**Background**

A ship-equipment laboratory tests winches, consoles and lifting gear under the motion of a vessel. It needs a three-DOF hydraulic motion platform that rolls, pitches and yaws a test load in an indoor hall. Sister laboratories bring the need to four tables a year. They will be built in a plain workshop.

**Goals**

- Carry 5,000 kg, with its centre of mass up to 1 m above the deck and 0.3 m off centre.
- Single-axis travel of ±10° roll, ±10° pitch and ±8° yaw. Combined motion may be smaller.
- Peak rates through level of at least 15°/s in roll and pitch, and 12°/s in yaw.
- With the deck level, the roll and pitch axes lie above it, so that tall loads sway little.
- A round deck at least 2.5 m across.
- On a stop or loss of electricity, the platform halts and holds its load. Protection from over-travel must not depend on the motion controller.
- The platform can be propped for service with the oil off.
- Moving joints need no routine greasing.

**Constraints**

- Free floor is 9 × 9 m. The level deck stands no higher than 2.8 m.
- The foundation allows 8 t for the table without its load. It takes M30 anchors in cast-in sleeves, with flush heads 94 mm across.
- Oil comes through a floor trench at 210 bar, up to 250 L/min for each actuator. Control power is 24 V DC. Power unit and cabinet are supplied separately.
- Load fixtures use M20 threads on a 250 mm grid and 20 mm dowels. Some grid places may be left out.
- The workshop's mill covers 1,600 × 800 mm and its lathe takes 1,000 mm. A stress-relief furnace can be hired outside.
- Aim for a works cost of €220,000 per table, without power unit and cabinet.

The designer's answer:

**What the load asks of the legs**

1. **Load case.** The payload weighs 49 kN. I estimate the platform at 2,550 kg, or 25 kN, so the legs carry 74 kN before any motion. The hard case is pitch with the front up and the load toward the rear.

2. **Three fixed struts and three servo cylinders.** The struts remove three freedoms and the cylinders set the others.
   - A central post with a universal joint is simpler, but its pivot lies under the deck. A mass 1 m above the deck and 1.4 m above such a pivot would sway 1.4 × sin 10° = 0.24 m. It also misses the demand for high axes.
   - Six cylinders could place the axes anywhere, but need twice the servo valves, sensors and locks for freedoms nobody asked for. The cost aim rules them out.

3. **The struts' slope places the axes.** The side struts are 2,730 mm long and the front one 3,700 mm. Their lines put the level roll axis about 560 mm above the deck and the pitch axis about 70 mm above it. With a central load the side struts carry about 51 kN each, and the upright cylinders almost none.

**Stroke, speed and force**

4. **Upright cylinders.** They stand 913 mm either side of the centreline and have 215 mm of stroke inward and 185 mm outward. Pitch asks most: 185 mm in and 157 mm out. The last 27 mm at each end are cushions, which leaves 188 and 158 mm. Pin to pin they measure 1,663 mm, which puts the deck plate at 2,480 mm.

5. **Yaw cylinder.** It lies almost level at the platform's rear edge, 1,802 mm from the yaw axis. Eight degrees take 1,802 × sin 8° = 251 mm, against 280 − 27 = 253 mm.

6. **One bore for all.** A 125 mm bore with a 70 mm rod on both sides gives π/4 × (125² − 70²) = 8,423 mm².
   - Stall force is 21 MPa × 8,423 = 177 kN. Servo valve and return choke (point 9) leave 177 × (1 − (300 / 400)²) = 77 kN for moving at an upright cylinder's rated 300 mm/s, and 177 × (1 − (390 / 460)²) = 50 kN at the yaw cylinder's 390 mm/s.
   - With the front up 10°, each upright cylinder needs about (49 × 0.87 + 25 × 0.37) kN·m / (2 × 0.79 m) = 33 kN at rest. This is an estimate without the legs' own weight.
   - The reserve costs oil, but the oil column's stiffness grows with the area.
   - At 300 mm/s an upright cylinder takes 152 L/min. At 390 mm/s the yaw cylinder takes 197 L/min. A 250 L/min servo valve serves both.

7. **The rod in three pieces.** A one-piece through rod would be over 1,100 mm long, too much for the lathe. Rod, piston and tail rod are therefore centred by 44 mm spigots and joined by M42 × 2 studs. The joints at the rod's two ends are drawn up to 200 kN, above stall. Rods are chromed shaft steel and pistons 42CrMo4. The barrel's 30.5 mm wall makes room for sixteen M12 threads at each end.

**Stopping without the controller**

8. **Lock valves on every cylinder.** Two cartridge valves in the manifold, one in each cylinder line, shut when their solenoids lose power. Their 280 bar relief lets a locked cylinder hold 28 MPa × 8,423 mm² = 236 kN, more than a servo valve stuck open can push. It is also more than the rod joints' 200 kN of preload, so a stop that opens a relief could part them. This stays open: before release the preload must go above 236 kN, or the relief below 200,000 / 8,423 = 23.7 MPa. Until then those joints are checked after any stop that opens a relief.

9. **Tilt switches on the struts.** The three strokes together could tilt a strut past its bearing's 17°. The controller keeps that tilt under 11°. At 12° inductive switches in the upper clevises open a safety relay. The bought parts are specified for a stop in 7 + 10 + 15 + 25 = 57 ms. I estimate that a runaway at 400 mm/s, or 460 mm/s in yaw, needs 88 ms to reach 17°. A servo valve stuck wide open could by itself drive a cylinder at about 600 mm/s, which would leave as little as 88 × 400 / 600 = 59 ms.
   - A choke in each cylinder's return, screwed into the hose plate, therefore slows such a runaway to 400 or 460 mm/s. In an upright cylinder it takes 210 × (1 − (400 / 600)²) = 117 bar at 202 L/min, in the yaw cylinder 87 bar at 232 L/min. That makes the bores 6.5 and 7.5 mm.
   - A load that pushes along with 33 kN raises 400 mm/s to 400 × √(1 + 33 / 177) = 436 mm/s, which still leaves 88 × 400 / 436 = 81 ms.
   - A regulating flow limiter would cost less pressure, but needs time to respond. A plain bore acts at once.

**Twelve leg ends, one joint**

10. **Spherical bearings in clevises.** Maintenance-free 60 mm bearings meet the greasing demand at the leg ends. All twelve clevises come from one cast-steel pattern, 48 castings a year, which serves the cost aim. Machining adapts them to keys, dowels, guide screws or switches.

11. **Twist goes to one place.** Bronze studs on each strut eye run between the clevis lugs with 0.5 mm of gap. The eye swings and leans but hardly spins. A swivel with two taper roller bearings takes the twist, so the switches read lean alone.

12. **Strut tubes, 140 × 8 mm.** The controller must keep each strut under 120 kN, and I size them for that. Over a section of 3,317 mm² that is 36 MPa, a tenth of S355's yield, which leaves room for a hard stop. That the welds last isn't shown: their fatigue must be worked out from the struts' load range before release. The front strut buckles at π² × 210,000 × 7.25 × 10⁶ / 3,700² = 1,100 kN.

**A platform larger than the mill**

13. **Thin deck on ribs.** A solid plate 100 mm thick and 2.8 m across would weigh 4.8 t. A 20 mm deck weighs under 1 t. It rests on a hub ring, twelve beams and a 320 mm rim, all laser-cut or sawn S355 and welded.

14. **Fit to a survey.** Hiring a large portal mill would work against the cost aim. Each clevis on platform and pedestal instead lies on a liner ground to between 2 and 8 mm. Each of the 68 load threads has a ground seat ring bedded in epoxy. Eight grid places over beams are left out.

15. **Feet and pedestal.** The small feet do fit the mill, so their clevises sit on milled, keyed pads. The yaw cylinder pulls 1.9 m above the floor, so a brace 1,685 mm high widens the pedestal's stance. Base and floor plate are reamed together for their dowels only after alignment on site.

**Bought parts, hoses and leads**

- Servo and lock valves, position and pressure sensors, bearings, seals, jacks and fittings are bought.
- Each cylinder has DN 25 supply and return hoses and a DN 8 drain. The upright cylinders' hoses are 675 and 755 mm long and bend no tighter than 170 mm, against 150 mm allowed.
- A junction box at each cylinder gathers its leads. Lock and tilt leads fit only their own sockets.

**Making**

- Laser or plasma: plates, deck, rim and ribs. Most free edges are broken 0.4 mm before welding.
- Saw: strut tubes, tail tubes and hub ring.
- Lathe: rods, pistons, barrels, pins, chokes and swivels.
- Mill: manifolds, heads, clevis seats and the feet's pads.
- Foundry: the clevis castings.
- Outside furnace: feet, pedestal and platform after welding.

**Assembly and service**

1. Level and anchor the floor plates.
2. Screw down feet and pedestal, align them, then ream and dowel.
3. Fit the clevises, then build the struts. A ground shim sets each strut's length.
4. Build and close the cylinders, then add tail tubes, sensors, manifolds, valves and chokes.
5. Pin the six legs to their lower clevises and set the upright cylinders' guide screws.
6. Lower the platform over the upper eyes, pin it and set the tilt switches. Before the crane lets go, anchor the three props under it, drill the flange's M12 threads through their top plates and screw them on.
7. Connect, flush and bleed, then park the props and time the safety stop.
8. For service, take off the load, level the platform and press the stop, so that the lock valves shut. Then set the three jack props under the rim's flange. They stand 2,060 mm high under a flange at 2,120 mm. Wind all three up to it, then fasten each with two M30 anchors to the floor and four M12 × 35 screws to the flange. Only then let off the oil or go under the platform. These six anchors and twelve screws are to be kept with the props, but aren't in the model yet.

**Check against the brief**

- Payload 5,000 kg: at rest with the front up 10°, the upright cylinders need about 33 of their 77 kN. Under motion and in combined poses it is to be tested.
- Travel ±10°, ±10°, ±8°: met by calculation on single axes, with only 1 to 5 mm left before the cushions. Combined motion shares the strokes.
- Rates through level: met at the cylinders' rated speeds, with about 19°/s roll, 17°/s pitch and 12.4°/s yaw.
- Axes above the level deck: met, about 560 and 70 mm.
- Deck: met, 2.8 m across; load seats at about 2,485 mm.
- Floor: met, about 8.0 × 7.6 m with the props.
- Mass: met by estimate, about 7 t of the 8 t allowed: platform 2.55 t, legs 1.9 t, feet and pedestal 2.4 t, props 0.2 t.
- Halt and hold: to be tested. There is no mechanical buffer on the platform, so protection rests on switches, relay, valves and chokes. By calculation a runaway leaves 81 ms for a stop of 57 ms. The stop must be timed with the servo valves wide open, and a choke changed for a narrower one if its cylinder then runs faster than calculated.
- Propping: met by calculation, with the load off. Two props would support the rim at two points only, and locked oil must not be what keeps the platform off a fitter.
  - Three props stand 1,190 mm from the middle, 66° to either side of the front and 30° to the right of the rear. The lines between them pass at least 0.37 m from the middle, and I estimate the centre of mass within 0.1 m of it. Each 5 t jack could carry the platform's 25 kN alone.
  - The leaning struts would push the platform on in yaw, with about 70 kN·m per radian if they carried all its weight. Each anchored tube resists with 3 × 210,000 × 1.80 × 10⁶ / 2,120³ = 119 N/mm at its top. At 1.09, 1.09 and 1.53 m from the yaw axis, that makes about 560 kN·m per radian.
  - The props take six more anchor sleeves, and the floor trench must pass clear of them.
- Greasing: met for the spherical bearings. The swivels' roller bearings are packed with grease behind a seal, and how long that lasts is to be tested.
- Anchors, oil supply, 24 V and load fixings: met, with M30 anchors under 94 mm heads, at most 197 of the 250 L/min at rated speed, 24 V valves and sensors, and M20 threads on a 250 mm grid with 20 mm dowels. Valve port positions must be checked on the suppliers' drawings before drilling.
- Workshop limits: met, at the price of survey and fitting work on every table. The largest foot on the mill has a base of 640 × 450 mm, and the longest turned piece, the yaw cylinder's rod, measures 669 mm.
- Cost: not costed. Bought parts, castings and shop hours must be added up against the €220,000 before release. One clevis pattern, three cylinders and no hired portal mill serve it.

design.py (build123d, millimetres) builds the pieces and their assembly, and ends with product, the parts list, where each made piece names the folder of its shop programs. Part 1 of 4:

FILE: design.py
"""Three-axis hydraulic swing table: a round platform on three struts and three servo cylinders."""

import math
from collections import defaultdict
from functools import cache
from typing import NamedTuple

from build123d import *


# ---- Layout. Bearings round the platform count from its front toward +x.
DECK_Z = 2480
UPPER_PIN_Z = 1960
CYLINDER_CIRCLE_R = 1420
CYLINDER_BEARING = 40
CYLINDER_PIN_Z = 297
CYLINDER_SPIN = 12  # the upright cylinders stand turned inward on their tail eyes, which lie square in the clevises
YAW_PIN_Z = 1920
STRUT_PIN_Z = 290
FRONT_STRUT_R = 1260
FRONT_STRUT_LENGTH = 3700
SIDE_STRUT_TOP = (1240, 250)
SIDE_STRUT_HEADING = 27
SIDE_STRUT_LENGTH = 2730
LIFT_STROKE, YAW_STROKE = (215, 185), (280, 280)  # in and out from the level platform; the rated angles end short of the cushions
ROD_SPARE, TAIL_SPARE = 21, 6  # rod and tail rod that still stand out at their stops, so that each wiper stays on the full diameter
PROPS = [(2195, 2120, 0), (2745, 2120, 71), (1645, 2120, 38)]  # x, y, turn, where they are parked
SERVICE_PLATE_AT = (130, 1300)
FIT_UP = 0.1  # where a flat edge meets a rolled face
EDGE_BREAK, MOUTH_BREAK = 0.4, 0.5  # x 45 degrees, on the cut edges and the mouths of holes that a hand meets
# The rims of spot faces, the mouths of small holes and the pads' short corners are deburred by hand before painting
PLATE_CORNER_R = 3  # of floor plates and bases

# ---- Platform
DECK_D, DECK_T = 2800, 20
DECK_SEAT = (50, 22)  # the deck is too wide for the mill: a test load stands on a ring at each thread, all ground to one plane
DECK_THREAD, DECK_GRID, DECK_GRID_R = 20, 250, 1200  # tapped holes for the test load
DECK_DOWEL_D, DECK_DOWELS = 20, [(-750, 500), (750, 500), (0, 1000)]  # on each half; they set the test load on the axes
RIM_R, RIM_T, RIM_H = 1380, 12, 320
RIM_SPAN, REAR_RIM_SPAN = 2 * CYLINDER_BEARING, 360 - 6 * CYLINDER_BEARING  # the front seams lie behind gussets
FLANGE_T, FLANGE_R, FLANGE_INNER_R, FLANGE_SPAN = 20, 1390, 1080, 120
EAR_R = 1570
RIB_COUNT, RIBS_PER_BEAM = 60, 5
STIFFENER_W, STIFFENER_TOP, STIFFENER_T, SNIPE = 110, 130, 10, 20
BEAM_H, BEAM_T, BEAM_KNEE_R = 190, 12, 1000
WEB_R = 1130  # beams and webs stand on the flange from here outward and carry the struts' pads
HUB_D, HUB_WALL = 508, 12.5
GUSSET_T, GUSSET_PITCH, GUSSET_TOP, GUSSET_FOOT = 20, 115, 16, 180
DATUM_BLOCK = (30, 8, 25)
TILT_BOX, TILT_BOX_R, TILT_BOX_SCREWS = (40, 170, 20), 1150, [(0, -75), (0, 75)]  # on the rear flange
TILT_LEAD_D, LEAD_CLIP, LEAD_CLIP_AT = 6, (12, 12, 1.2), (-40, 140)  # the clip's width, reach and band, and its screw from the tilt box

# ---- Clevis and eye: the same at all twelve leg ends
SEAT_L, SEAT_W, SEAT_T = 300, 260, 35
SEAT_SCREWS = [(x, y) for x in (-128, 128) for y in (-99, -33, 33, 99)]
SCREW_SEAT_D, SCREW_SEAT_SUNK = 34, 2
KEY_L, KEY_W, KEY_H, KEY_SUNK = 250, 32, 18, 11  # DIN 6885, on the feet
# Platform and pedestal are too large for the mill. They are stress-relieved and surveyed after welding; each of their clevises
# lies on a liner that is ground to that survey, between 2 and 8 thick, and is dowelled once it is aligned
LINER_T, SEAT_DOWELS, SEAT_DOWEL_SUNK = 5, [(-128, 0), (128, 0)], 20
LINED_PAD_T = SEAT_T - LINER_T
LUG_R, LUG_T, LUG_H, LUG_FOOT, LUG_GAP, LUG_BORE = 85, 42, 90, 232, 118, 70
DRAFT, LUG_ROOT_R, LUG_EDGE_R = 1.2, 8, 4
LUG_SEAT_D, LUG_SEAT_SUNK = 84, 3.5  # spot faces round the bore, on both sides of each lug
TRACK_H = 107  # each lug's inside is milled flat this far from its tip, level with the spot face
PIN_H = LUG_H + SEAT_T
LUG_INSIDE, LUG_OUTSIDE = LUG_GAP / 2 + LUG_SEAT_SUNK, LUG_GAP / 2 + LUG_T - LUG_SEAT_SUNK
PIN_D, PIN_HEAD_D, PIN_HEAD_T = 60, 80, 12
PIN_PLAY, PIN_END, CAP_T, COLLAR_T = 0.03, 80, 20, 8  # the pin ends within the far lug, under its cap
BALL_D, BALL_W, RACE_D, RACE_W, BALL_TILT = 92, 63, 105, 40, 17  # ISO 12240-1 series G, 60 x 105 x 63
CLIP_D, CLIP_BORE, CLIP_T, CLIP_GROOVE_W = 108, 99, 2.5, 2.65  # snap ring SB 105
EYE_T, EYE_H, EYE_FOOT, EYE_SHOULDER_D = 60, 110, 60, 97
EYE_R = 76  # small enough for the mill's vise
YAW_EYE_H = 140  # keeps the level rod's end off the clevis's lugs and seat
GUIDE_SCREW_R, GUIDE_SCREW_L, GUIDE_GAP = 64, 85, 2.5  # two screws keep an upright cylinder from turning
# Two studs on each strut eye run between the lugs. They lie on the axis that the eye leans about, so it swings and leans
# but cannot spin, and all twist goes to the swivel
GUIDE_STUD_R, GUIDE_STUD_D, GUIDE_STUD_SHANK, GUIDE_STUD_TIP, GUIDE_STUD_GAP = 65, 20, (10, 13), (8, 0.7), 0.5
SWITCH_R, SWITCH_BEARING, SWITCH_THREAD, SWITCH_L = 64, 32, (18, 1), 50  # tilt switches look at the back of each strut's upper eye
SWITCH_REACH, TRIP_TILT = 8, 12

# ---- Feet and pedestal
FLOOR_T, BASE_T = 30, 30
ANCHOR_D, ANCHOR_HEAD_D, ANCHOR_HEAD_T = 30, 94, 14
FOOT_FLOOR, FOOT_BASE = (680, 480), (440, 276)
FOOT_ANCHORS = [(x, y) for x in (-278, 0, 278) for y in (-186, 0, 186) if (x, y) != (0, 0)]
FOOT_SCREWS = [(x, y) for x in (-194, 194) for y in (-105, -35, 35, 105)]
FOOT_DOWEL_D, FOOT_DOWEL_L, FOOT_DOWELS = 20, 50, [(-194, 0), (194, 0)]
FOOT_DOWEL_PILOT = 12  # a base leaves the shop with holes this small and its floor plate with none
FOOT_UNIONS, FOOT_DRAIN = [(262, -93), (262, 93)], (140, 190)
FOOT_WALL_T, FOOT_FLARE = 20, 12
FOOT_WALL_H = CYLINDER_PIN_Z - PIN_H - SEAT_T - BASE_T - FLOOR_T
SHOE_FLOOR, SHOE_BASE, SHOE_MIDDLE = (860, 600), (640, 450), -330  # the strut feet
SHOE_ANCHORS = [(x, y) for x in (-374, 374) for y in (-240, -80, 80, 240)]
SHOE_SCREWS = [(x, y) for x in (-275, -165, -55, 55, 165, 275) for y in (-200, 200)]
SHOE_DOWELS = [(-220, -200), (220, 200)]
SHOE_LEAN, SHOE_TOP_Z, SHOE_BACK, SHOE_WALL_T, SHOE_SKIN_T = 28, 385, -630, 20, 12
SHOE_PAD_BELOW, SHOE_PAD_ABOVE = 175, 170
COLUMN_W, COLUMN_T = 280, 12
BRACE_H, BRACE_SLOPE, BRACE_W = 1685, 59, 260
PEDESTAL_FLOOR, PEDESTAL_BASE, PEDESTAL_MIDDLE = (800, 820), (1380, 540), 365
PEDESTAL_ANCHORS = [(x, y) for x in (-340, -45, 250) for y in (-345, 345)] + [(-340, -115), (-340, 115)]
PEDESTAL_SCREWS = [(x, y) for x in (-590, -354, -118, 118, 354, 590) for y in (-235, 235)]
PEDESTAL_DOWELS = [(-472, -235), (472, 235)]
COLUMN_H = YAW_PIN_Z + SEAT_W / 2 - BASE_T - FLOOR_T
BRACE_RUN = BRACE_H / math.tan(math.radians(BRACE_SLOPE))
SLOPE_L = math.hypot(BRACE_H, BRACE_RUN) - 30
SLOPE_BOX_AT = 190  # from the top of the slope
LEAD_LOOP = (380, 150)  # down the slope from the box, and off it: where the yaw cylinder's leads hang lowest
SERVICE_PLATE, SERVICE_ANCHORS = (260, 420), [(0, -150), (0, 150)]
SERVICE_UNIONS, SERVICE_DRAIN = [(0, -45), (0, 45)], (-85, 110)

# ---- Strut, measured from its lower pin
STRUT_D, STRUT_WALL, STRUT_CONE_L = 140, 8, 70
NECK_D, NECK_L, NECK_SUNK = 110, 200, 3
STRUT_TWIST = 25  # the strokes can't turn a swivel further
SWIVEL_FLANGE_D, SWIVEL_D, SWIVEL_L, SWIVEL_CIRCLE = 330, 250, 185, 292
STRUT_FLANGE_D, STRUT_FLANGE_T, STRUT_CIRCLE, SWIVEL_GAP = 260, 35, 215, 4
TAPER_BORE, TAPER_D, TAPER_W, TAPER_CUP_W = 110, 170, 38, 29  # ISO 355 32022 X
TAPER_LOW, TAPER_HIGH = 40, 133  # where the two bearings begin in the housing
SWIVEL_THREAD, SWIVEL_NUT_D, SWIVEL_NUT_T = 105, 140, 29  # lock nut KMFE 21
SWIVEL_SEAL_BORE, SWIVEL_SEAL_W = 140, 12  # DIN 3760
SWIVEL_Z = EYE_H + NECK_L + STRUT_FLANGE_T
SPINDLE_END = TAPER_LOW - SWIVEL_NUT_T - 2
SPINDLE_TOP = SWIVEL_L + SWIVEL_GAP + STRUT_FLANGE_T
SHIM_T = 5  # ground at erection, between 2 and 8, to bring the strut to its length
STRUT_TUBE_Z = SWIVEL_Z + SPINDLE_TOP + SHIM_T + STRUT_FLANGE_T

# ---- Cylinder, measured from its tail pin; the manifold is on its -y side
BORE, ROD_D, BARREL_D = 125, 70, 186
HEAD_W, HEAD_L, HEAD_CHAMFER = 220, 125, 10
HEAD_BACK_CHAMFER = 55  # the two corners away from the port; the yaw cylinder's pass under the platform
BOSS_D, BOSS_H, REGISTER_L = 136, 4, 4.5  # the boss carries the wiper above the face and centres the tail flange
HEAD_FACE = HEAD_L - BOSS_H
PILOT_D, PILOT_L, BARREL_CIRCLE = 184, 10, 160
BARREL_PAIR = 16  # degrees: a head's sixteen screws, set to 100 N m, stand in pairs between its ports and the tail flange's screws
STOP_D = 112  # the head is relieved within it, so that oil lifts the piston off its stop
PORT_AT, PORT_D = 36, 20
PORT_SCREWS = [(x, z) for x in (-41, 41) for z in (-18, 18)]
DOWEL_D, DOWEL_L, DOWEL_X = 10, 30, 28  # two at each port take the pipe's 17 kN of thrust
BUSH_D, BUSH_AT, BUSH_L = 85, 48, 30
ROD_SEAL_D, ROD_SEAL_AT, ROD_SEAL_W = 85, 82, 12.5  # ISO 5597
WIPER_D, WIPER_W, WIPER_MOUTH_D, WIPER_H, WIPER_AT = 78, 5, 75.5, 8, 118  # ISO 6195 housing A; the lip stands out of the head
BARREL_RING, BARREL_RING_CORD, BARREL_RING_GROOVE = 130, 4, (130.4, 141.2, 3.1)
PISTON_L, CUSHION_D, CUSHION_L = 50, 86, 27
CUSHION_PLAY, CUSHION_TIP_PLAY, CUSHION_TAPER = 0.15, 0.6, 18  # the boss throttles a runaway of 460 mm/s to about 120
PISTON_SEAL_D, PISTON_SEAL_W = 109.5, 6.3  # ISO 7425-1
GUIDE_D, GUIDE_AT, GUIDE_W = 121.9, 10, 9.5  # strip 9.5 x 1.55
STUD_D, STUD_L, STUD_PITCH = 42, 62, 2
SPIGOT_D, SPIGOT_L, SPIGOT_PLAY = 44, 12, 0.03  # each stud's root centres the rod
RELIEF_D, RELIEF_W, RELIEF_R = 39, 8, 2
ROD_NECK_D, ROD_NECK_L, ROD_TAPER_L, ROD_FLATS = 67, 15, 4, 60  # the spanner flats stay outside the wiper
TAIL_ROD_BORE, MAGNET_D, MAGNET_T, MAGNET_SUNK, MAGNET_CIRCLE = 30, 60, 15, 29, 48
SPACER_T = 5  # keeps the magnet off the steel rod
TIP_ROOM, TIP_FUNNEL_L = (20, 70), 14  # the sensor's tip enters the piston through a funnel as wide as the tail rod's bore
ROD_END_D, ROD_END_L, ROD_END_NOSE_D, ROD_END_NOSE_L = 110, 40, 92, 12  # short, to leave the rod's flats room outside the wiper
YAW_END_D, YAW_END_NOSE_D = 90, 86
TAIL_D, TAIL_CAP_L, TAIL_FLANGE_T, TAIL_CIRCLE = 195, 117, 25, 168
TAIL_TUBE_D, TAIL_TUBE_WALL, TAIL_TUBE_SUNK, BREATHER_AT = 133, 12.5, 3, 147
SENSOR_PLATE_D, SENSOR_PLATE_T = 120, 19
SENSOR_ROOM_D, SENSOR_ROOM_AT, SENSOR_SHELF, SENSOR_SOCKET_AT = 60, 18, 60, 47
SENSOR_RING, SENSOR_RING_GAP = 114, 2.3  # an O-ring presses the sensor plate on its shelf
SENSOR_RIM_BORE, SENSOR_RIM_H = 100, TAIL_CAP_L + REGISTER_L - SENSOR_RING_GAP - SENSOR_SHELF
TAIL_ROD_LOW = EYE_H + SENSOR_SHELF + SENSOR_PLATE_T + 2  # where the tail rod ends at the inner stop
TAIL_Z = EYE_H + TAIL_CAP_L
ROD_SHOULDER = PISTON_L / 2 + CUSHION_L
PORT_BLOCK_W, PORT_BLOCK_DEPTH, PORT_BLOCK_H = 120, 165, 124
PIPE_D, PIPE_DEPTH, PIPE_SUNK, PIPE_RING = 32, 128, 25, 27
PIPE_FLANGE = (110, 56, 40)
PIPE_SCREWS = [(x, y) for x in (-40, 40) for y in (-12, 12)]
FACE_RING, FACE_RING_SEAT = 24, (30, 2.3)  # O-ring 24 x 3 at the ports
NAME_PLATE, NAME_PLATE_AT = (90, 20, 1), 110

# ---- Manifold: x across, depth out from the cylinder, z along it from the rear head's port
MANIFOLD_W, MANIFOLD_DEPTH, MANIFOLD_H = 216, 185, 310
LOCK_AT, LOCK_COVER, LOCK_COVER_T = 100, 102, 45
LOCK_SCREWS = [(x, y) for x in (-35, 35) for y in (-35, 35)]  # ISO 7368 size 32
LOCK_CAVITY, LOCK_NOSE, LOCK_LEAD_IN = [(60, 70), (45, 85)], (32, 115), (2.5, 15)  # ISO 7368 size 32
LOCK_PILOT_AT, LOCK_PILOT_D, LOCK_PIN_AT, LOCK_PIN_D = 41, 8, (17, 35), 6  # ISO 7368 size 32: ports X, Y and Z1, and the cover's pin
VALVE_DEPTH, VALVE_Z, VALVE_T = 100, 52, 105
VALVE_PORT_R, VALVE_PORT_D, VALVE_DRAIN_AT, VALVE_DRAIN_D = 25.4, 16, 45.4, 6  # ISO 10372-06-05: Y lies 20 beyond T; X, beyond P, stays blank
VALVE_PIN_AT, VALVE_PIN_D, VALVE_PIN_HOLE = (-19.1, -25.4), 6, (8, 8)  # ISO 10372-06-05: locating pin G
VALVE_SCREWS = [(u, v) for u in (-42.85, 42.85) for v in (-36.5, 36.5)]  # ISO 10372-06-05
GALLERY_X, GALLERY_DEPTH, NOSE_DEPTH, RISER_X = 73, 92, 82, -46
GAUGE_GALLERY_X, NOSE_PILOT_X = 78, 39
PLUG_THREAD, SENSOR_THREAD, COUPLING_THREAD = (27, 2), (14, 1.5), (10, 1)  # ISO 9974 ports, sealed on the face
PILOT_THREAD = (16, 1.5)
HOSE_THREAD, SOCKET_THREAD, TRUNK_THREAD = (33, 2), (16, 1.5), (20, 1.5)
HOSE_PORTS, BRIDGE_PORT = [(32, 0), (-32, 0)], (15, LOCK_AT - VALVE_Z)  # return, supply and the gauge's bridge: outward and upward from the middle of the valve
HOSE_PLATE = (140, 170, 40)  # its thickness, which keeps it shut on its O-rings
HOSE_PLATE_SCREWS = [(u, v) for u in (-55, 55) for v in (-64, 64)]
HOSE_RING, HOSE_RING_SEAT = 36, (42, 2.3)  # 90 Shore A, as are all O-rings that hold oil
# A choke in the hose plate's return port slows a runaway. It is caught between manifold and hose fitting, and set with thread locker
CHOKE_BORE, CHOKE_L, CHOKE_LAND, CHOKE_ROOM_D, CHOKE_AT = {"Lift": 6.5, "Yaw": 7.5}, 12, 3, 14, 3
PRESSURE_X, PRESSURE_Z = 90, -40
DRAIN_DEPTH, DRAIN_Z = 45, -128
DRAIN_GALLERY_X, DRAIN_GALLERY_DEPTH = -65, 154
HOSE_D, ELBOW_REACH, ELBOW_DROP, ELBOW_R, HOSE_TAIL_L = 38, 80, 295, 50, 130  # compact spiral hose ISO 18752 DN 25: 350 bar, bends of R 150
ELBOW_SWIVEL, LIFT_HOSES = 10, (675, 755)  # the free lengths leave 25 of slack in the return, 50 in the supply, and bends of R 170 or more in every rated pose
UNION_STEM, UNION_L = 55, 95

# ---- Junction box
BOX, BOX_ROOM, BOX_CORNER_R, BOX_FLOOR, BOX_LEDGE, LID_T = (246, 90, 50), (202, 60), 8.5, 6, 12, 5
LID_CORD, LID_GROOVE, LID_GROOVE_OUT = 2, (3, 1.5), 3.5  # an O-ring runs round the room, inside all screws
BOX_SCREWS, BOX_SCREW_SUNK = [(-113, -20), (113, -20)], 10
LID_SCREWS = [(x, y) for x in (-116, -48, 48, 116) for y in (-40, 40)]
BOX_SOCKETS, BOX_SOCKET_Z, FOOT_BOX_AT = [24 * k - 84 for k in range(8)], 35, 55
BOARD, BOARD_SCREWS, BOARD_WELL = (170, 54, 2.4), [(x, y) for x in (-80, 80) for y in (-21, 21)], 148
BOARD_HEADERS, BOARD_TRUNK = [(x, 12) for x in (-66, -48, -32, -16, -2, 12, 35.5, 58)], (28, -16)
BOARD_LAMPS, LIGHT_PIPE, LIGHT_PIPE_THREAD = [(-42, -19), (-4, -3)], (5, 38), (8, 1)

# ---- Parking prop
PROP_D, PROP_WALL, PROP_L = 102, 5, 1780
PROP_FOOT_D, PROP_CAP_D, PROP_DISC_T = 345, 180, 20
PROP_FOOT_RIB, PROP_CAP_RIB, PROP_RIB_T = (112, 280), (34, 160), 10
HANDLE_D, HANDLE_SPAN, HANDLE_OUT, HANDLE_R, HANDLE_Z = 14, 185, 52, 21, (430, 1365)
JACK_CIRCLE, JACK_FOOT_T = 136, 12
JACK_HEAD_D, JACK_HEAD_T, JACK_HEAD_CIRCLE = 120, 20, 92
PROP_ANCHORS = [(80, 80), (-80, -80)]
PROP_R, SIDE_PROP_BEARING, REAR_PROP_BEARING = 1190, 66, 150  # in service; one on each side and one at the rear

# ---- Ratings
SUPPLY_BAR, PAYLOAD_KG = 210, 5000
LIFT_SPEED, YAW_SPEED = 300, 390  # mm/s
TOP_SPEED = {"Lift": 400, "Yaw": 460}  # mm/s, with the servo valve wide open, the choke in the return and no load
STALL_N = SUPPLY_BAR / 10 * math.pi / 4 * (BORE**2 - ROD_D**2)

COARSE = {3: 0.5, 4: 0.7, 5: 0.8, 10: 1.5, 12: 1.75, 16: 2, 20: 2.5}
UP = (Align.CENTER, Align.CENTER, Align.MIN)
DOWN = (Align.CENTER, Align.CENTER, Align.MAX)
FACES = {"+X": (1, 0, 0), "-X": (-1, 0, 0), "+Y": (0, 1, 0), "-Y": (0, -1, 0), "+Z": (0, 0, 1), "-Z": (0, 0, -1)}


class Stroke(NamedTuple):
    """What follows along a cylinder from its stroke inward and outward, and from the length of its rod's eye."""

    inward: float
    outward: float
    eye: float

    travel = property(lambda s: s.inward + s.outward)
    tail_rod_z = property(lambda s: TAIL_ROD_LOW + s.inward)
    rear_z = property(lambda s: s.tail_rod_z + s.outward + TAIL_SPARE + HEAD_L)
    barrel = property(lambda s: s.travel + PISTON_L)
    front_z = property(lambda s: s.rear_z + s.barrel - 2 * PILOT_L)
    piston_z = property(lambda s: s.rear_z - PILOT_L + PISTON_L / 2 + s.inward)
    length = property(lambda s: s.front_z + HEAD_L + ROD_SPARE + s.inward + ROD_END_L + s.eye)
    rod = property(lambda s: s.length - s.eye - ROD_END_L - s.piston_z - ROD_SHOULDER)
    tail_rod = property(lambda s: s.piston_z - ROD_SHOULDER - s.tail_rod_z)
    tail_tube = property(lambda s: s.rear_z - HEAD_FACE - TAIL_Z - 2 * (TAIL_FLANGE_T - TAIL_TUBE_SUNK))
    sensor = property(lambda s: 25 * (s.travel // 25 + 1))
    pipe = property(lambda s: s.front_z - s.rear_z + 2 * PORT_AT - (MANIFOLD_H + PORT_BLOCK_H) / 2)


LIFT, YAW = Stroke(*LIFT_STROKE, EYE_H), Stroke(*YAW_STROKE, YAW_EYE_H)


# ======== Features that many pieces share
class Holes(NamedTuple):
    """Like holes in one face. thread: (d, pitch, depth); seat: a counterbore's (d, depth); lead: the mouth's chamfer; blind holes end in the drill's point."""

    name: str
    face: str
    spots: list
    d: float
    depth: float
    thread: tuple = ()
    seat: tuple = ()
    through: bool = False
    lead: float = 0
    reamed: bool = False

    mouth = property(lambda h: (h.seat or h.thread or (h.d,))[0])


class Round(NamedTuple):
    """A turned section about Z. outline: (d, z) or (d, z, chamfer); grooves: (d at the mouth, d at the floor, z, z); threads: (male, d, pitch, z, z);
    reliefs: a stud's rounded grooves, (z, z)."""

    outline: list
    grooves: list = []
    threads: list = []
    reliefs: list = []


def tapped(name, face, spots, size, depth, drilled=None, through=False, seat=()):
    d, pitch = size if isinstance(size, tuple) else (size, COARSE[size])
    core = round(d - pitch - 0.01, 1)
    return Holes(name, face, spots, core, drilled or depth + (0 if through else 3 * pitch), (d, pitch, depth), seat, through)


def reamed(name, face, spots, d, depth, through=False):
    return Holes(name, face, spots, d, depth, through=through, reamed=True)


def at_z(spots, z):
    return [(x, y, z) for x, y in spots]


def circle_of(d, count, start=0.0):
    return [(d / 2 * math.cos(a), d / 2 * math.sin(a)) for a in (math.radians(start + 360 * k / count) for k in range(count))]


def drill(*patterns):
    for holes in patterns:
        with Locations(*(Plane(spot, z_dir=FACES[holes.face]) for spot in holes.spots)):
            if holes.lead:
                Cone(holes.mouth / 2, holes.mouth / 2 + holes.lead, holes.lead, align=DOWN, mode=Mode.SUBTRACT)
            if holes.seat:
                Hole(holes.seat[0] / 2, holes.seat[1])
            if holes.thread:
                Hole(holes.thread[0] / 2, holes.thread[2])
            Hole(holes.d / 2, holes.depth)
            if not holes.through:
                with Locations(Pos(0, 0, -holes.depth) * Rot(180, 0, 0)):
                    Cone(holes.d / 2, 0, 0.3 * holes.d, align=UP, mode=Mode.SUBTRACT)


def corners(outline):
    """The (radius, z) points of an outline, with its chamfers."""
    points, out = [Vector(p[0] / 2, p[1]) for p in outline], []
    for k, (given, p) in enumerate(zip(outline, points)):
        neighbours = (points[k - 1], points[(k + 1) % len(points)])
        out += [p + (q - p).normalized() * given[2] for q in neighbours] if len(given) > 2 else [p]
    return [(p.X, p.Y) for p in out]


def half_section(shape):
    with BuildSketch(Plane.XZ) as section:
        Polygon(*corners(shape.outline), align=None)
        for mouth, floor, z0, z1 in shape.grooves:
            with Locations(((mouth + floor) / 4, (z0 + z1) / 2)):
                Rectangle(abs(mouth - floor) / 2, z1 - z0, mode=Mode.SUBTRACT)
        for z0, z1 in shape.reliefs:
            with Locations((RELIEF_D / 2, z0)):
                RectangleRounded(RELIEF_W, z1 - z0, RELIEF_R, align=Align.MIN, mode=Mode.SUBTRACT)
    return section.sketch


def turned(shape, *patterns):
    with BuildPart() as part:
        revolve(half_section(shape), Axis.Z)
        drill(*patterns)
    return part.part


def plate(length, width, thickness, *patterns):
    with BuildPart() as part:
        with BuildSketch():
            Rectangle(length, width)
        extrude(amount=thickness)
        drill(*patterns)
    return part.part


def dressed_plate(length, width, thickness, *patterns, lying=False):
    """A plate with its edges broken; one that lies on a floor or floor plate has round corners, and keeps its lower edges square."""
    with BuildPart() as part:
        with BuildSketch() as outline:
            Rectangle(length, width)
            if lying:
                fillet(outline.vertices(), PLATE_CORNER_R)
        extrude(amount=thickness)
        lower, _, upper = part.edges().group_by(Axis.Z)
        chamfer(upper if lying else upper + lower, EDGE_BREAK)
        drill(*patterns)
    return part.part


def cut_plate(points, thickness, *patterns, free=()):
    """free: the sides, counted from the first point, that lie in no seam and have both edges broken."""
    with BuildPart() as part:
        with BuildSketch():
            Polygon(*points, align=None)
        extrude(amount=thickness, dir=(0, 0, 1))
        if free:
            middles = [(Vector(*points[k], 0) + Vector(*points[(k + 1) % len(points)], thickness)) / 2 for k in free]
            chamfer([edge for middle in middles for edge in part.faces().sort_by_distance(middle)[0].edges().filter_by(Plane.XY)], EDGE_BREAK)
        drill(*patterns)
    return part.part


def tube(d, bore, length, *patterns):
    with BuildPart() as part:
        with BuildSketch():
            Circle(d / 2)
            Circle(bore / 2, mode=Mode.SUBTRACT)
        extrude(amount=length)
        drill(*patterns)
    return part.part


def ear(radius, foot, height):
    """A round end about the origin with straight flanks to a foot at y = height."""
    side = math.copysign(1, height)
    touch = math.atan2(abs(height), foot / 2) - math.acos(radius / math.hypot(height, foot / 2))
    x, y = radius * math.cos(touch), side * radius * math.sin(touch)
    with BuildSketch() as outline:
        with BuildLine():
            Polyline((x, y), (foot / 2, height), (-foot / 2, height), (-x, y))
            ThreePointArc((-x, y), (0, -side * radius), (x, y))
        make_face()
    return outline.sketch


def hexagon(across_flats, z0, z1, mode=Mode.ADD):
    with BuildSketch(Plane.XY.offset(z0)) as outline:
        RegularPolygon(across_flats / 2, 6, major_radius=False)
    extrude(outline.sketch, z1 - z0, mode=mode)


def barrel_between(d, a, b, mode=Mode.ADD):
    way = Vector(b) - Vector(a)
    with Locations(Plane(a, z_dir=way)):
        Cylinder(d / 2, way.length, align=UP, mode=mode)


# ======== Platform
RIB_ANGLES = [(k + 0.5) * 360 / RIB_COUNT for k in range(RIB_COUNT)]
BEAM_ANGLES = RIB_ANGLES[RIBS_PER_BEAM // 2::RIBS_PER_BEAM]


def over_beam(x, y):
    return math.hypot(x, y) > HUB_D / 2 and any(abs(Vector(x, y).rotate(Axis.Z, angle).X) < BEAM_T + DECK_THREAD / 2 for angle in BEAM_ANGLES)


DECK_ROWS = [(k + 0.5) * DECK_GRID for k in range(-5, 5)]
DECK_SPOTS = [(x, y) for x in DECK_ROWS for y in DECK_ROWS if y > 0 and math.hypot(x, y) <= DECK_GRID_R and not over_beam(x, y)]
DECK_HOLES = tapped("load fixing", "+Z", at_z(DECK_SPOTS, DECK_T), DECK_THREAD, DECK_T, through=True)._replace(lead=MOUTH_BREAK)
DECK_DOWEL_HOLES = reamed("load dowels", "+Z", at_z(DECK_DOWELS, DECK_T), DECK_DOWEL_D, DECK_T, through=True)._replace(lead=MOUTH_BREAK)
TILT_BOX_PLACE = Rot(0, 0, FLANGE_SPAN / 2) * Pos(TILT_BOX_R, 0, FLANGE_T)
TILT_BOX_HOLES = tapped("tilt box and clip", "+Z", [tuple((TILT_BOX_PLACE * Pos(spot)).position) for spot in TILT_BOX_SCREWS + [LEAD_CLIP_AT]], 5, FLANGE_T, through=True)
RIB_R = RIM_R - RIM_T - FIT_UP
BEAM_ROOT_R = HUB_D / 2 + FIT_UP


def make_deck_half():
    with BuildPart() as part:
        with BuildSketch():
            Circle(DECK_D / 2)
            Rectangle(DECK_D, DECK_D, align=(Align.CENTER, Align.MAX), mode=Mode.SUBTRACT)
        extrude(amount=DECK_T)
        chamfer(part.edges().filter_by(GeomType.CIRCLE), EDGE_BREAK)
        drill(DECK_HOLES, DECK_DOWEL_HOLES)
    return part.part


def make_deck_seat():
    return tube(*DECK_SEAT, LINER_T)


def rim_segment(span):
    with BuildPart() as part:
        with BuildSketch(Plane.XZ):
            with Locations((RIM_R, 0)):
                Rectangle(RIM_T, RIM_H, align=(Align.MAX, Align.MIN))
        revolve(axis=Axis.Z, revolution_arc=span)
    return part.part


def make_rim_segment():
    return rim_segment(RIM_SPAN)


def make_rear_rim_segment():
    return rim_segment(REAR_RIM_SPAN)


def flange_segment(ear_at, *patterns):
    """A third of the lower flange, with the ear that carries a cylinder's clevis."""
    with BuildPart() as part:
        with BuildSketch():
            with BuildLine():
                outer = CenterArc((0, 0), FLANGE_R, 0, FLANGE_SPAN)
                inner = CenterArc((0, 0), FLANGE_INNER_R, 0, FLANGE_SPAN)
                Line(inner @ 0, outer @ 0)
                Line(inner @ 1, outer @ 1)
            make_face()
            with PolarLocations(EAR_R, 1, ear_at):
                Rectangle(SEAT_L, SEAT_W, align=(Align.MAX, Align.CENTER))
        extrude(amount=FLANGE_T, dir=(0, 0, 1))
        seams = [edge for angle in (0, FLANGE_SPAN) for edge in part.faces().filter_by(Plane.XZ.rotated((0, 0, angle))).edges()]
        chamfer(part.edges().filter_by(Plane.XY) - seams, EDGE_BREAK)
        drill(*patterns)
    return part.part


def prop_threads(angle):
    """For the top plate of a prop's jack; drilled through it on site."""
    place = Rot(0, 0, angle) * Pos(PROP_R, 0, FLANGE_T)
    return tapped("prop screws", "+Z", [tuple((place * Pos(x, y)).position) for x, y in JACK_HEAD_SCREWS], 12, FLANGE_T, through=True)


def make_side_flange():
    return flange_segment(CYLINDER_BEARING, prop_threads(SIDE_PROP_BEARING))


def make_rear_flange():
    return flange_segment(FLANGE_SPAN / 2, TILT_BOX_HOLES, prop_threads(REAR_PROP_BEARING - FLANGE_SPAN))


def rim_rib(inner_edge, thickness, free):
    """Its corners are sniped to clear the rim's welds."""
    return cut_plate([*inner_edge, (RIB_R - SNIPE, 0), (RIB_R, SNIPE), (RIB_R, RIM_H - SNIPE), (RIB_R - SNIPE, RIM_H)], thickness, free=free)


def make_beam():
    return rim_rib([(BEAM_ROOT_R, RIM_H), (BEAM_ROOT_R, RIM_H - BEAM_H), (BEAM_KNEE_R, RIM_H - BEAM_H), (WEB_R, 0)], BEAM_T, free=[1, 2])


def make_web():
    return rim_rib([(WEB_R, RIM_H), (WEB_R, 0)], BEAM_T, free=[0])


def make_stiffener():
    return rim_rib([(RIB_R - STIFFENER_TOP, RIM_H), (RIB_R - STIFFENER_W, 0)], STIFFENER_T, free=[0])


def make_hub_ring():
    with BuildPart() as part:
        add(tube(HUB_D, HUB_D - 2 * HUB_WALL, BEAM_H))
        chamfer(part.edges().group_by(Axis.Z)[0], EDGE_BREAK)
    return part.part


def make_gusset():
    return cut_plate([(0, 0), (GUSSET_FOOT, 0), (GUSSET_FOOT, SNIPE), (GUSSET_TOP, RIM_H), (0, RIM_H)], GUSSET_T, free=[1, 2])


def make_datum_block():
    return plate(*DATUM_BLOCK)


# ======== Clevis and eye
PAD_HOLES = [tapped("clevis screws", "+Z", at_z(SEAT_SCREWS, 0), 20, SEAT_T, through=True),
             tapped("key screw", "+Z", [(0, 0, -KEY_SUNK)], 10, SEAT_T - KEY_SUNK, through=True)]
LINED_PAD_HOLES = [tapped("clevis screws", "+Z", at_z(SEAT_SCREWS, LINED_PAD_T), 20, LINED_PAD_T, through=True),
                   reamed("seat dowels", "+Z", at_z(SEAT_DOWELS, LINED_PAD_T), FOOT_DOWEL_D - 0.02, SEAT_DOWEL_SUNK + 2)]
LINER_HOLES = Holes("screws and dowels", "+Z", at_z(SEAT_SCREWS + SEAT_DOWELS, LINER_T), 24, LINER_T, through=True)
SEAT_DOWEL_HOLES = reamed("seat dowels", "-Z", at_z(SEAT_DOWELS, 0), FOOT_DOWEL_D + 0.03, SEAT_T, through=True)
KEY_SCREW_SUNK = 11.5
SEAT_HOLES = Holes("clevis screws", "+Z", at_z(SEAT_SCREWS, SEAT_T), 22, SEAT_T, seat=(SCREW_SEAT_D, SCREW_SEAT_SUNK), through=True)
PAD_KEYWAY = (KEY_L + 0.4, KEY_W + 0.02, KEY_SUNK)
SEAT_KEYWAY = (KEY_L + 0.4, KEY_W + 0.06, KEY_H - KEY_SUNK + 0.4)
LEAD_IN = 1
# One screw, at 380 N m, draws cap, ball, sleeve and the near lug tight against the pin's head, so nothing turns or knocks.
# The cap is free to slide in the far lug. Sizes count from the ball's centre toward the head
SHANK_D, SLEEVE_D, SLEEVE_NOSE = PIN_D - PIN_PLAY, LUG_BORE - PIN_PLAY, (67, 6)
PIN_TOP, CAP_FLOOR = LUG_OUTSIDE + PIN_HEAD_T, -PIN_END - 1.5
PIN = Round([(0, -PIN_END), (SHANK_D, -PIN_END, 2), (SHANK_D, LUG_OUTSIDE), (PIN_HEAD_D, LUG_OUTSIDE), (PIN_HEAD_D, PIN_TOP, 1.5), (0, PIN_TOP)],
            [(SHANK_D, PIN_D - 1, LUG_OUTSIDE - 3.15, LUG_OUTSIDE)])
PIN_HOLE = tapped("cap screw", "-Z", [(0, 0, -PIN_END)], 20, 40)
PIN_SPANNER_HOLES = Holes("pin spanner", "+Z", at_z(circle_of(40, 2), PIN_TOP), 8, 8)
PIN_CAP = Round([(22, CAP_FLOOR - CAP_T, 0.5), (SLEEVE_D, CAP_FLOOR - CAP_T, 1), (SLEEVE_D, -BALL_W / 2 - SLEEVE_NOSE[1]), (SLEEVE_NOSE[0], -BALL_W / 2),
                 (PIN_D, -BALL_W / 2, 0.5), (PIN_D, CAP_FLOOR), (22, CAP_FLOOR)])
SLEEVE = Round([(PIN_D, BALL_W / 2, 0.5), (SLEEVE_NOSE[0], BALL_W / 2), (SLEEVE_D, BALL_W / 2 + SLEEVE_NOSE[1]), (SLEEVE_D, LUG_INSIDE - COLLAR_T), (PIN_HEAD_D, LUG_INSIDE - COLLAR_T, 2),
                (PIN_HEAD_D, LUG_INSIDE), (SLEEVE_D, LUG_INSIDE), (SLEEVE_D, LUG_OUTSIDE - 1, 1), (PIN_D, LUG_OUTSIDE - 1, 1)])
GUIDE_SCREW_AT = (GUIDE_SCREW_R, 0)
GUIDE_STUD_L, GUIDE_STUD_FIT = LUG_INSIDE - GUIDE_STUD_GAP - EYE_T / 2, GUIDE_STUD_SHANK[0] + 0.01
GUIDE_STUD = Round([(0, -GUIDE_STUD_SHANK[1]), (GUIDE_STUD_FIT, -GUIDE_STUD_SHANK[1], 0.5), (GUIDE_STUD_FIT, 0), (GUIDE_STUD_D, 0, 0.5),
                    (GUIDE_STUD_D, GUIDE_STUD_L - GUIDE_STUD_TIP[1]), (GUIDE_STUD_TIP[0], GUIDE_STUD_L), (0, GUIDE_STUD_L)],
                   [(GUIDE_STUD_FIT, GUIDE_STUD_SHANK[0] - 0.6, -2, 0)])
GUIDE_STUD_HOLES = [reamed("guide stud", face, [(GUIDE_STUD_R, 0, side * EYE_T / 2)], GUIDE_STUD_SHANK[0] - 0.02, GUIDE_STUD_SHANK[1] + 2) for face, side in (("+Z", 1), ("-Z", -1))]
SWITCH_AT = (SWITCH_R * math.cos(math.radians(SWITCH_BEARING)), -SWITCH_R * math.sin(math.radians(SWITCH_BEARING)))
SWITCH_FACE = round(EYE_T / 2 / math.cos(math.radians(TRIP_TILT)) + SWITCH_R * math.tan(math.radians(TRIP_TILT)) + SWITCH_REACH, 1)
NUT_SEAT_D, NUT_SEAT_X = 30, LUG_GAP / 2 + LUG_T - 3


def lug_threads(name, at, size):
    """One in each lug, with a seat for its lock nut; at counts from the pin."""
    sunk = 3
    top = NUT_SEAT_X + sunk
    depth = top - LUG_GAP / 2 + 2
    return [tapped(name, face, [(side * top, at[0], PIN_H + at[1])], size, depth, through=True, seat=(NUT_SEAT_D, sunk)) for face, side in (("+X", 1), ("-X", -1))]


GUIDE_SCREW_HOLES, SWITCH_HOLES = lug_threads("guide screw", GUIDE_SCREW_AT, 12), lug_threads("tilt switch", SWITCH_AT, SWITCH_THREAD)


def pad(below, above):
    """The seat of a clevis: its machined face is z = 0."""
    with BuildPart() as part:
        with BuildSketch():
            with Locations((0, (above - below) / 2)):
                Rectangle(SEAT_L, below + above)
        extrude(amount=-SEAT_T)
        chamfer(part.edges().group_by(Axis.Z)[-1], EDGE_BREAK)
        with BuildSketch():
            SlotOverall(*PAD_KEYWAY[:2])
        extrude(amount=-PAD_KEYWAY[2], mode=Mode.SUBTRACT)
        drill(*PAD_HOLES)
    return part.part


def make_pad():
    return pad(SEAT_W / 2, SEAT_W / 2)


@cache
def make_lined_pad():
    return dressed_plate(SEAT_L, SEAT_W, LINED_PAD_T, *LINED_PAD_HOLES)


@cache
def make_liner():
    return plate(SEAT_L, SEAT_W, LINER_T, LINER_HOLES)


def make_shoe_pad():
    return pad(SHOE_PAD_BELOW, SHOE_PAD_ABOVE)


@cache
def clevis_casting(stock=0):
    """The clevis as cast, lugs down in the mould; stock lies under its seat, which is z = 0."""
    slope, top = math.tan(math.radians(DRAFT)), PIN_H + LUG_R
    with BuildPart() as part:
        with BuildSketch(Plane.YZ.offset(LUG_GAP / 2 - LUG_T)):
            with Locations((0, PIN_H)):
                add(ear(LUG_R, LUG_FOOT, -LUG_H))
        extrude(amount=3 * LUG_T)
        with BuildSketch(Plane.XZ):
            with Locations(((LUG_GAP + LUG_T) / 2, SEAT_T)):
                Trapezoid(LUG_T + 2 * LUG_H * slope, top, 90 - DRAFT, align=(Align.CENTER, Align.MIN))
        extrude(amount=SEAT_W, both=True, mode=Mode.INTERSECT)
        fillet([edge for edge in part.edges() if edge.center().Z > SEAT_T + 1 and edge.bounding_box().size.X < LUG_T / 2], LUG_EDGE_R)
        mirror(about=Plane.YZ)
        with BuildSketch(Plane.XY.offset(-stock)):
            RectangleRounded(SEAT_L + 2 * stock * slope, SEAT_W + 2 * stock * slope, LUG_EDGE_R + stock * slope)
        extrude(amount=SEAT_T + stock, taper=DRAFT)
        shoulder = part.faces().filter_by(Plane.XY).sort_by(Axis.Z)[-1]
        fillet([edge for wire in shoulder.inner_wires() for edge in wire.edges()], LUG_ROOT_R)
    return part.part


def clevis_piece(*patterns, keyed=True):
    with BuildPart() as part:
        add(clevis_casting())
        if keyed:
            with BuildSketch():
                SlotOverall(*SEAT_KEYWAY[:2])
            extrude(amount=SEAT_KEYWAY[2], mode=Mode.SUBTRACT)
        else:
            drill(SEAT_DOWEL_HOLES)
        with Locations((0, 0, PIN_H + LUG_R - TRACK_H)):
            Box(2 * LUG_INSIDE, SEAT_W, 2 * TRACK_H, align=UP, mode=Mode.SUBTRACT)
        barrel_between(LUG_SEAT_D, (-LUG_INSIDE, 0, PIN_H), (LUG_INSIDE, 0, PIN_H), Mode.SUBTRACT)
        for side in (1, -1):
            barrel_between(LUG_SEAT_D, (side * LUG_OUTSIDE, 0, PIN_H), (side * SEAT_L / 2, 0, PIN_H), Mode.SUBTRACT)
            with Locations(Plane((side * LUG_OUTSIDE, 0, PIN_H), z_dir=(side, 0, 0))):
                CounterSinkHole(LUG_BORE / 2, LUG_BORE / 2 + LEAD_IN / 2, LUG_T, 90)
        drill(SEAT_HOLES, *patterns)
    return part.part


def make_clevis():
    return clevis_piece()


@cache
def make_dowelled_clevis():
    return clevis_piece(keyed=False)


def make_guide_clevis():
    return clevis_piece(*GUIDE_SCREW_HOLES)


def make_switch_clevis():
    return clevis_piece(*SWITCH_HOLES, keyed=False)


def eye_piece(height, *patterns):
    with BuildPart() as part:
        extrude(ear(EYE_R, EYE_FOOT, height), EYE_T / 2, both=True)
        Hole(EYE_SHOULDER_D / 2)
        with Locations((0, 0, EYE_T / 2)):
            CounterSinkHole(RACE_D / 2, RACE_D / 2 + LEAD_IN, (EYE_T + RACE_W) / 2, 90)
        with Locations((0, 0, RACE_W / 2)):
            Cylinder(CLIP_D / 2, CLIP_GROOVE_W, align=UP, mode=Mode.SUBTRACT)
        drill(*patterns)
    return part.part


@cache
def make_eye():
    return eye_piece(EYE_H)


def make_yaw_eye():
    return eye_piece(YAW_EYE_H)


def make_strut_eye():
    return eye_piece(EYE_H, *GUIDE_STUD_HOLES)


def make_guide_stud():
    return turned(GUIDE_STUD)


def make_pin():
    return turned(PIN, PIN_HOLE, PIN_SPANNER_HOLES)


def make_pin_cap():
    return turned(PIN_CAP)


def make_sleeve():
    return turned(SLEEVE)


# ======== Feet and pedestal
def anchor_holes(spots):
    return Holes("anchors", "+Z", at_z(spots, FLOOR_T), ANCHOR_D + 3, FLOOR_T, seat=(ANCHOR_HEAD_D + 2, ANCHOR_HEAD_T), through=True, lead=MOUTH_BREAK)


def floor_threads(name, spots, size):
    return tapped(name, "+Z", at_z(spots, FLOOR_T), size, FLOOR_T, through=True)


def base_holes(spots):
    return Holes("foot screws", "+Z", at_z(spots, BASE_T), 22, BASE_T, through=True)


def foot_dowels(spots, thickness, play):
    """Drilled and reamed through base and floor plate together, on site, once the foot is aligned; tight in the floor plate."""
    return reamed("foot dowels", "+Z", at_z(spots, thickness), FOOT_DOWEL_D + play, thickness, through=True)


def on_pedestal_floor(spots):
    return [(x + PEDESTAL_FLOOR[0] / 2 + 1, y) for x, y in spots if x < 0]


def box_threads(spots, thickness):
    return tapped("junction box", "+Z", at_z(spots, thickness), 5, thickness, through=True)


FOOT_FLOOR_HOLES = [anchor_holes(FOOT_ANCHORS), floor_threads("foot screws", FOOT_SCREWS, 20),
                    floor_threads("hose unions", FOOT_UNIONS, HOSE_THREAD), floor_threads("drain union", [FOOT_DRAIN], SENSOR_THREAD), foot_dowels(FOOT_DOWELS, FLOOR_T, -0.02)]
SHOE_FLOOR_HOLES = [anchor_holes(SHOE_ANCHORS), floor_threads("foot screws", SHOE_SCREWS, 20), foot_dowels(SHOE_DOWELS, FLOOR_T, -0.02)]
PEDESTAL_FLOOR_HOLES = [anchor_holes(PEDESTAL_ANCHORS), floor_threads("pedestal screws", on_pedestal_floor(PEDESTAL_SCREWS), 20),
                        foot_dowels(on_pedestal_floor(PEDESTAL_DOWELS), FLOOR_T, -0.02)]
SERVICE_HOLES = [anchor_holes(SERVICE_ANCHORS), floor_threads("hose unions", SERVICE_UNIONS, HOSE_THREAD), floor_threads("drain union", [SERVICE_DRAIN], SENSOR_THREAD)]
FOOT_BASE_HOLES = [base_holes(FOOT_SCREWS + [(0, 0)]), foot_dowels(FOOT_DOWELS, BASE_T, 0.03)]
SHOE_BASE_HOLES = [base_holes(SHOE_SCREWS + [(0, 0)]), foot_dowels(SHOE_DOWELS, BASE_T, 0.03)]
PEDESTAL_BASE_HOLES = [base_holes(PEDESTAL_SCREWS + [(-PEDESTAL_MIDDLE - COLUMN_W / 2, 0), (0, 0)]), foot_dowels(PEDESTAL_DOWELS, BASE_T, 0.03)]
FOOT_WALL = [(-SEAT_L / 2 - FOOT_FLARE, 0), (SEAT_L / 2 + FOOT_FLARE, 0), (SEAT_L / 2, FOOT_WALL_H), (-SEAT_L / 2, FOOT_WALL_H)]
FOOT_BACK_HOLES = box_threads([(x, y + FOOT_BOX_AT) for x, y in BOX_SCREWS], FOOT_WALL_T)
SLOPE_HOLES = box_threads([(y + SLOPE_BOX_AT - SLOPE_L / 2, x) for x, y in BOX_SCREWS], COLUMN_T)
SHOE_WALL_H = SHOE_TOP_Z - FLOOR_T - BASE_T


def shoe_front(z):
    """How far the strut foot's leaning face lies from the pin at height z."""
    lean = math.radians(SHOE_LEAN)
    return -PIN_H / math.cos(lean) - (z - STRUT_PIN_Z) * math.tan(lean)


SHOE_LID_L = round(shoe_front(SHOE_TOP_Z) - SHOE_BACK - SHOE_SKIN_T - 14)


def make_foot_floor_plate():
    return dressed_plate(*FOOT_FLOOR, FLOOR_T, *FOOT_FLOOR_HOLES, lying=True)


def make_foot_base():
    return dressed_plate(*FOOT_BASE, BASE_T, *FOOT_BASE_HOLES, lying=True)


def make_foot_front():
    return cut_plate(FOOT_WALL, FOOT_WALL_T, free=[1, 3])


def make_foot_back():
    return cut_plate(FOOT_WALL, FOOT_WALL_T, FOOT_BACK_HOLES, free=[1, 3])


def make_foot_side():
    return plate(SEAT_W - 2 * FOOT_WALL_T, FOOT_WALL_H, FOOT_WALL_T)


def make_shoe_floor_plate():
    return dressed_plate(*SHOE_FLOOR, FLOOR_T, *SHOE_FLOOR_HOLES, lying=True)


def make_shoe_base():
    return dressed_plate(*SHOE_BASE, BASE_T, *SHOE_BASE_HOLES, lying=True)


def make_shoe_side():
    return cut_plate([(SHOE_BACK, 0), (shoe_front(FLOOR_T + BASE_T), 0), (shoe_front(SHOE_TOP_Z), SHOE_WALL_H), (SHOE_BACK, SHOE_WALL_H)], SHOE_WALL_T, free=[1, 2, 3])


def make_shoe_back():
    return dressed_plate(SEAT_L, SHOE_WALL_H, SHOE_SKIN_T)


def make_shoe_lid():
    return dressed_plate(SHOE_LID_L, SEAT_L, SHOE_SKIN_T)

def make_pedestal_floor_plate():
    return dressed_plate(*PEDESTAL_FLOOR, FLOOR_T, *PEDESTAL_FLOOR_HOLES, lying=True)


def make_pedestal_base():
    return dressed_plate(*PEDESTAL_BASE, BASE_T, *PEDESTAL_BASE_HOLES, lying=True)


def make_column_side():
    return dressed_plate(COLUMN_H, COLUMN_W, COLUMN_T)


def make_column_back():
    return dressed_plate(COLUMN_H, SEAT_L, COLUMN_T)


def make_column_front():
    return plate(COLUMN_H - SEAT_W, SEAT_L, COLUMN_T)


def make_column_lid():
    return plate(COLUMN_W - COLUMN_T - LINED_PAD_T, SEAT_L, COLUMN_T)


def make_brace_side():
    return cut_plate([(0, 0), (BRACE_RUN, 0), (0, BRACE_H)], COLUMN_T)


def make_brace_slope():
    return dressed_plate(SLOPE_L, BRACE_W + 2 * COLUMN_T, COLUMN_T, SLOPE_HOLES)


def make_service_plate():
    return dressed_plate(*SERVICE_PLATE, FLOOR_T, *SERVICE_HOLES, lying=True)


# ======== Strut
STRUT_BORE = STRUT_D - 2 * STRUT_WALL
STRUT_PILOT_D, STRUT_PILOT_L, SPINDLE_PILOT_D, SPINDLE_PILOT_L = STRUT_BORE - 0.6, 10, 120, 13
SWIVEL_SCREWS, STRUT_SCREWS = circle_of(SWIVEL_CIRCLE, 8, 22.5), circle_of(STRUT_CIRCLE, 8, 22.5)
NECK = Round([(0, 0), (NECK_D, 0, 3), (NECK_D, NECK_L + NECK_SUNK, 1), (0, NECK_L + NECK_SUNK)])
SWIVEL_BASE = Round([(0, NECK_SUNK), (NECK_D + 0.4, NECK_SUNK), (NECK_D + 0.4, 0), (SWIVEL_FLANGE_D, 0, 6), (SWIVEL_FLANGE_D, STRUT_FLANGE_T, 1),
                     (TAPER_D - 0.2, STRUT_FLANGE_T), (TAPER_D - 0.2, STRUT_FLANGE_T + 5, 1), (0, STRUT_FLANGE_T + 5)])
SWIVEL_BASE_HOLES = tapped("housing screws", "+Z", at_z(SWIVEL_SCREWS, STRUT_FLANGE_T), 16, STRUT_FLANGE_T, through=True)
CUP_SEAT_D = TAPER_D - 0.06  # P7
SWIVEL_HOUSING = Round([(CUP_SEAT_D, 0, 1), (SWIVEL_FLANGE_D, 0, 1), (SWIVEL_FLANGE_D, STRUT_FLANGE_T, 3), (SWIVEL_D, STRUT_FLANGE_T), (SWIVEL_D, SWIVEL_L, 3),
                        (CUP_SEAT_D, SWIVEL_L, 1), (CUP_SEAT_D, TAPER_HIGH), (TAPER_D - 14, TAPER_HIGH), (TAPER_D - 14, TAPER_LOW + TAPER_W), (CUP_SEAT_D, TAPER_LOW + TAPER_W)])
SWIVEL_HOUSING_HOLES = Holes("housing screws", "-Z", at_z(SWIVEL_SCREWS, 0), 17.5, STRUT_FLANGE_T, through=True)
SPINDLE = Round([(0, SPINDLE_END), (SWIVEL_THREAD, SPINDLE_END, 2), (SWIVEL_THREAD, TAPER_LOW + 8), (TAPER_BORE, TAPER_LOW + 8, 1), (TAPER_BORE, TAPER_HIGH + TAPER_W),
                 (SWIVEL_SEAL_BORE, TAPER_HIGH + TAPER_W, 1.5), (SWIVEL_SEAL_BORE, SWIVEL_L + SWIVEL_GAP), (STRUT_FLANGE_D, SWIVEL_L + SWIVEL_GAP, 2),
                 (STRUT_FLANGE_D, SPINDLE_TOP, 1), (SPINDLE_PILOT_D - 0.1, SPINDLE_TOP), (SPINDLE_PILOT_D - 0.1, SPINDLE_TOP + SPINDLE_PILOT_L, 1), (0, SPINDLE_TOP + SPINDLE_PILOT_L)],
                [(SWIVEL_THREAD, SWIVEL_THREAD - 3, TAPER_LOW + 2, TAPER_LOW + 8)], [(True, SWIVEL_THREAD, 2, SPINDLE_END, TAPER_LOW + 2)])
SPINDLE_HOLES = tapped("strut screws", "+Z", at_z(STRUT_SCREWS, SPINDLE_TOP), 16, STRUT_FLANGE_T, through=True)
STRUT_FLANGE = Round([(60, SPINDLE_PILOT_L - 1), (SPINDLE_PILOT_D, SPINDLE_PILOT_L - 1), (SPINDLE_PILOT_D, 0, 1), (STRUT_FLANGE_D, 0, 1), (STRUT_FLANGE_D, STRUT_FLANGE_T, 3), (STRUT_PILOT_D, STRUT_FLANGE_T),
                      (STRUT_PILOT_D, STRUT_FLANGE_T + STRUT_PILOT_L, 1), (60, STRUT_FLANGE_T + STRUT_PILOT_L)])
STRUT_FLANGE_HOLES = Holes("strut screws", "-Z", at_z(STRUT_SCREWS, 0), 17.5, STRUT_FLANGE_T, through=True)
SHIM_BORE, SHIM_HOLES = SPINDLE_PILOT_D + 1, Holes("strut screws", "+Z", at_z(STRUT_SCREWS, SHIM_T), 17.5, SHIM_T, through=True)
STRUT_CONE = Round([(0, -STRUT_PILOT_L), (STRUT_PILOT_D, -STRUT_PILOT_L, 1), (STRUT_PILOT_D, 0), (STRUT_D, 0, 3), (STRUT_D, 30), (NECK_D, STRUT_CONE_L), (0, STRUT_CONE_L)])


def strut_tube_length(strut):
    return strut - STRUT_TUBE_Z - STRUT_CONE_L - EYE_H


def make_swivel_neck():
    return turned(NECK)


def make_swivel_base():
    return turned(SWIVEL_BASE, SWIVEL_BASE_HOLES)


def make_swivel_housing():
    return turned(SWIVEL_HOUSING, SWIVEL_HOUSING_HOLES)


def make_swivel_spindle():
    return turned(SPINDLE, SPINDLE_HOLES)


def make_strut_flange():
    return turned(STRUT_FLANGE, STRUT_FLANGE_HOLES)


def make_strut_shim():
    return tube(STRUT_FLANGE_D, SHIM_BORE, SHIM_T, SHIM_HOLES)


def make_front_strut_tube():
    return tube(STRUT_D, STRUT_BORE, strut_tube_length(FRONT_STRUT_LENGTH))


def make_side_strut_tube():
    return tube(STRUT_D, STRUT_BORE, strut_tube_length(SIDE_STRUT_LENGTH))


def make_strut_cone():
    return turned(STRUT_CONE)


# ======== Cylinder
def dowel_holes(face, port, d):
    return reamed("dowels", face, [(port[0] + x, *port[1:]) for x in (-DOWEL_X, DOWEL_X)], d, DOWEL_L / 2 + 2)


def clocking_hole(face, side, z, d):
    """For the dowel that turns both heads' ports the same way."""
    return reamed("clocking dowel", face, [(side * BARREL_CIRCLE / 2, 0, z)], d, DOWEL_L / 2 + 2)


BARREL_SCREWS = [spot for side in (-1, 1) for spot in circle_of(BARREL_CIRCLE, 8, 22.5 + side * BARREL_PAIR / 2)]
TAIL_SCREWS = circle_of(TAIL_CIRCLE, 8)
HEAD_SCREW_SUNK, ROD_PLAY = 13, 0.6
BLEEDS = [("+Y", (0, HEAD_W / 2, PORT_AT)), ("+X", (HEAD_W / 2, 0, PORT_AT))]
# From the barrel outward: pilot, stop, cushion bore with its port groove, bush seat, seal land and the wiper's housing
HEAD_BORE = Round([(0, 0), (PILOT_D + 2, 0), (PILOT_D, 1), (PILOT_D, PILOT_L), (STOP_D, PILOT_L), (STOP_D - 2, PILOT_L + 1),
                   (CUSHION_D + 2, PILOT_L + 1), (CUSHION_D, PILOT_L + 2), (CUSHION_D, BUSH_AT - 1), (BUSH_D, BUSH_AT),
                   (BUSH_D, BUSH_AT + BUSH_L), (ROD_D + ROD_PLAY, BUSH_AT + BUSH_L), (ROD_D + ROD_PLAY, WIPER_AT + WIPER_W / 2), (WIPER_MOUTH_D, WIPER_AT + WIPER_W / 2),
                   (WIPER_MOUTH_D, HEAD_L - 0.5), (WIPER_MOUTH_D + 1, HEAD_L), (0, HEAD_L)],
                  [(CUSHION_D, CUSHION_D + 10, PORT_AT - PORT_D / 2, PORT_AT + PORT_D / 2), (ROD_D + ROD_PLAY, ROD_SEAL_D, ROD_SEAL_AT, ROD_SEAL_AT + ROD_SEAL_W),
                   (ROD_D + ROD_PLAY, WIPER_D, WIPER_AT, WIPER_AT + WIPER_W)])
HEAD_BOSS = Round([(0, HEAD_L), (BOSS_D, HEAD_L, 1), (BOSS_D, HEAD_FACE), (0, HEAD_FACE)])
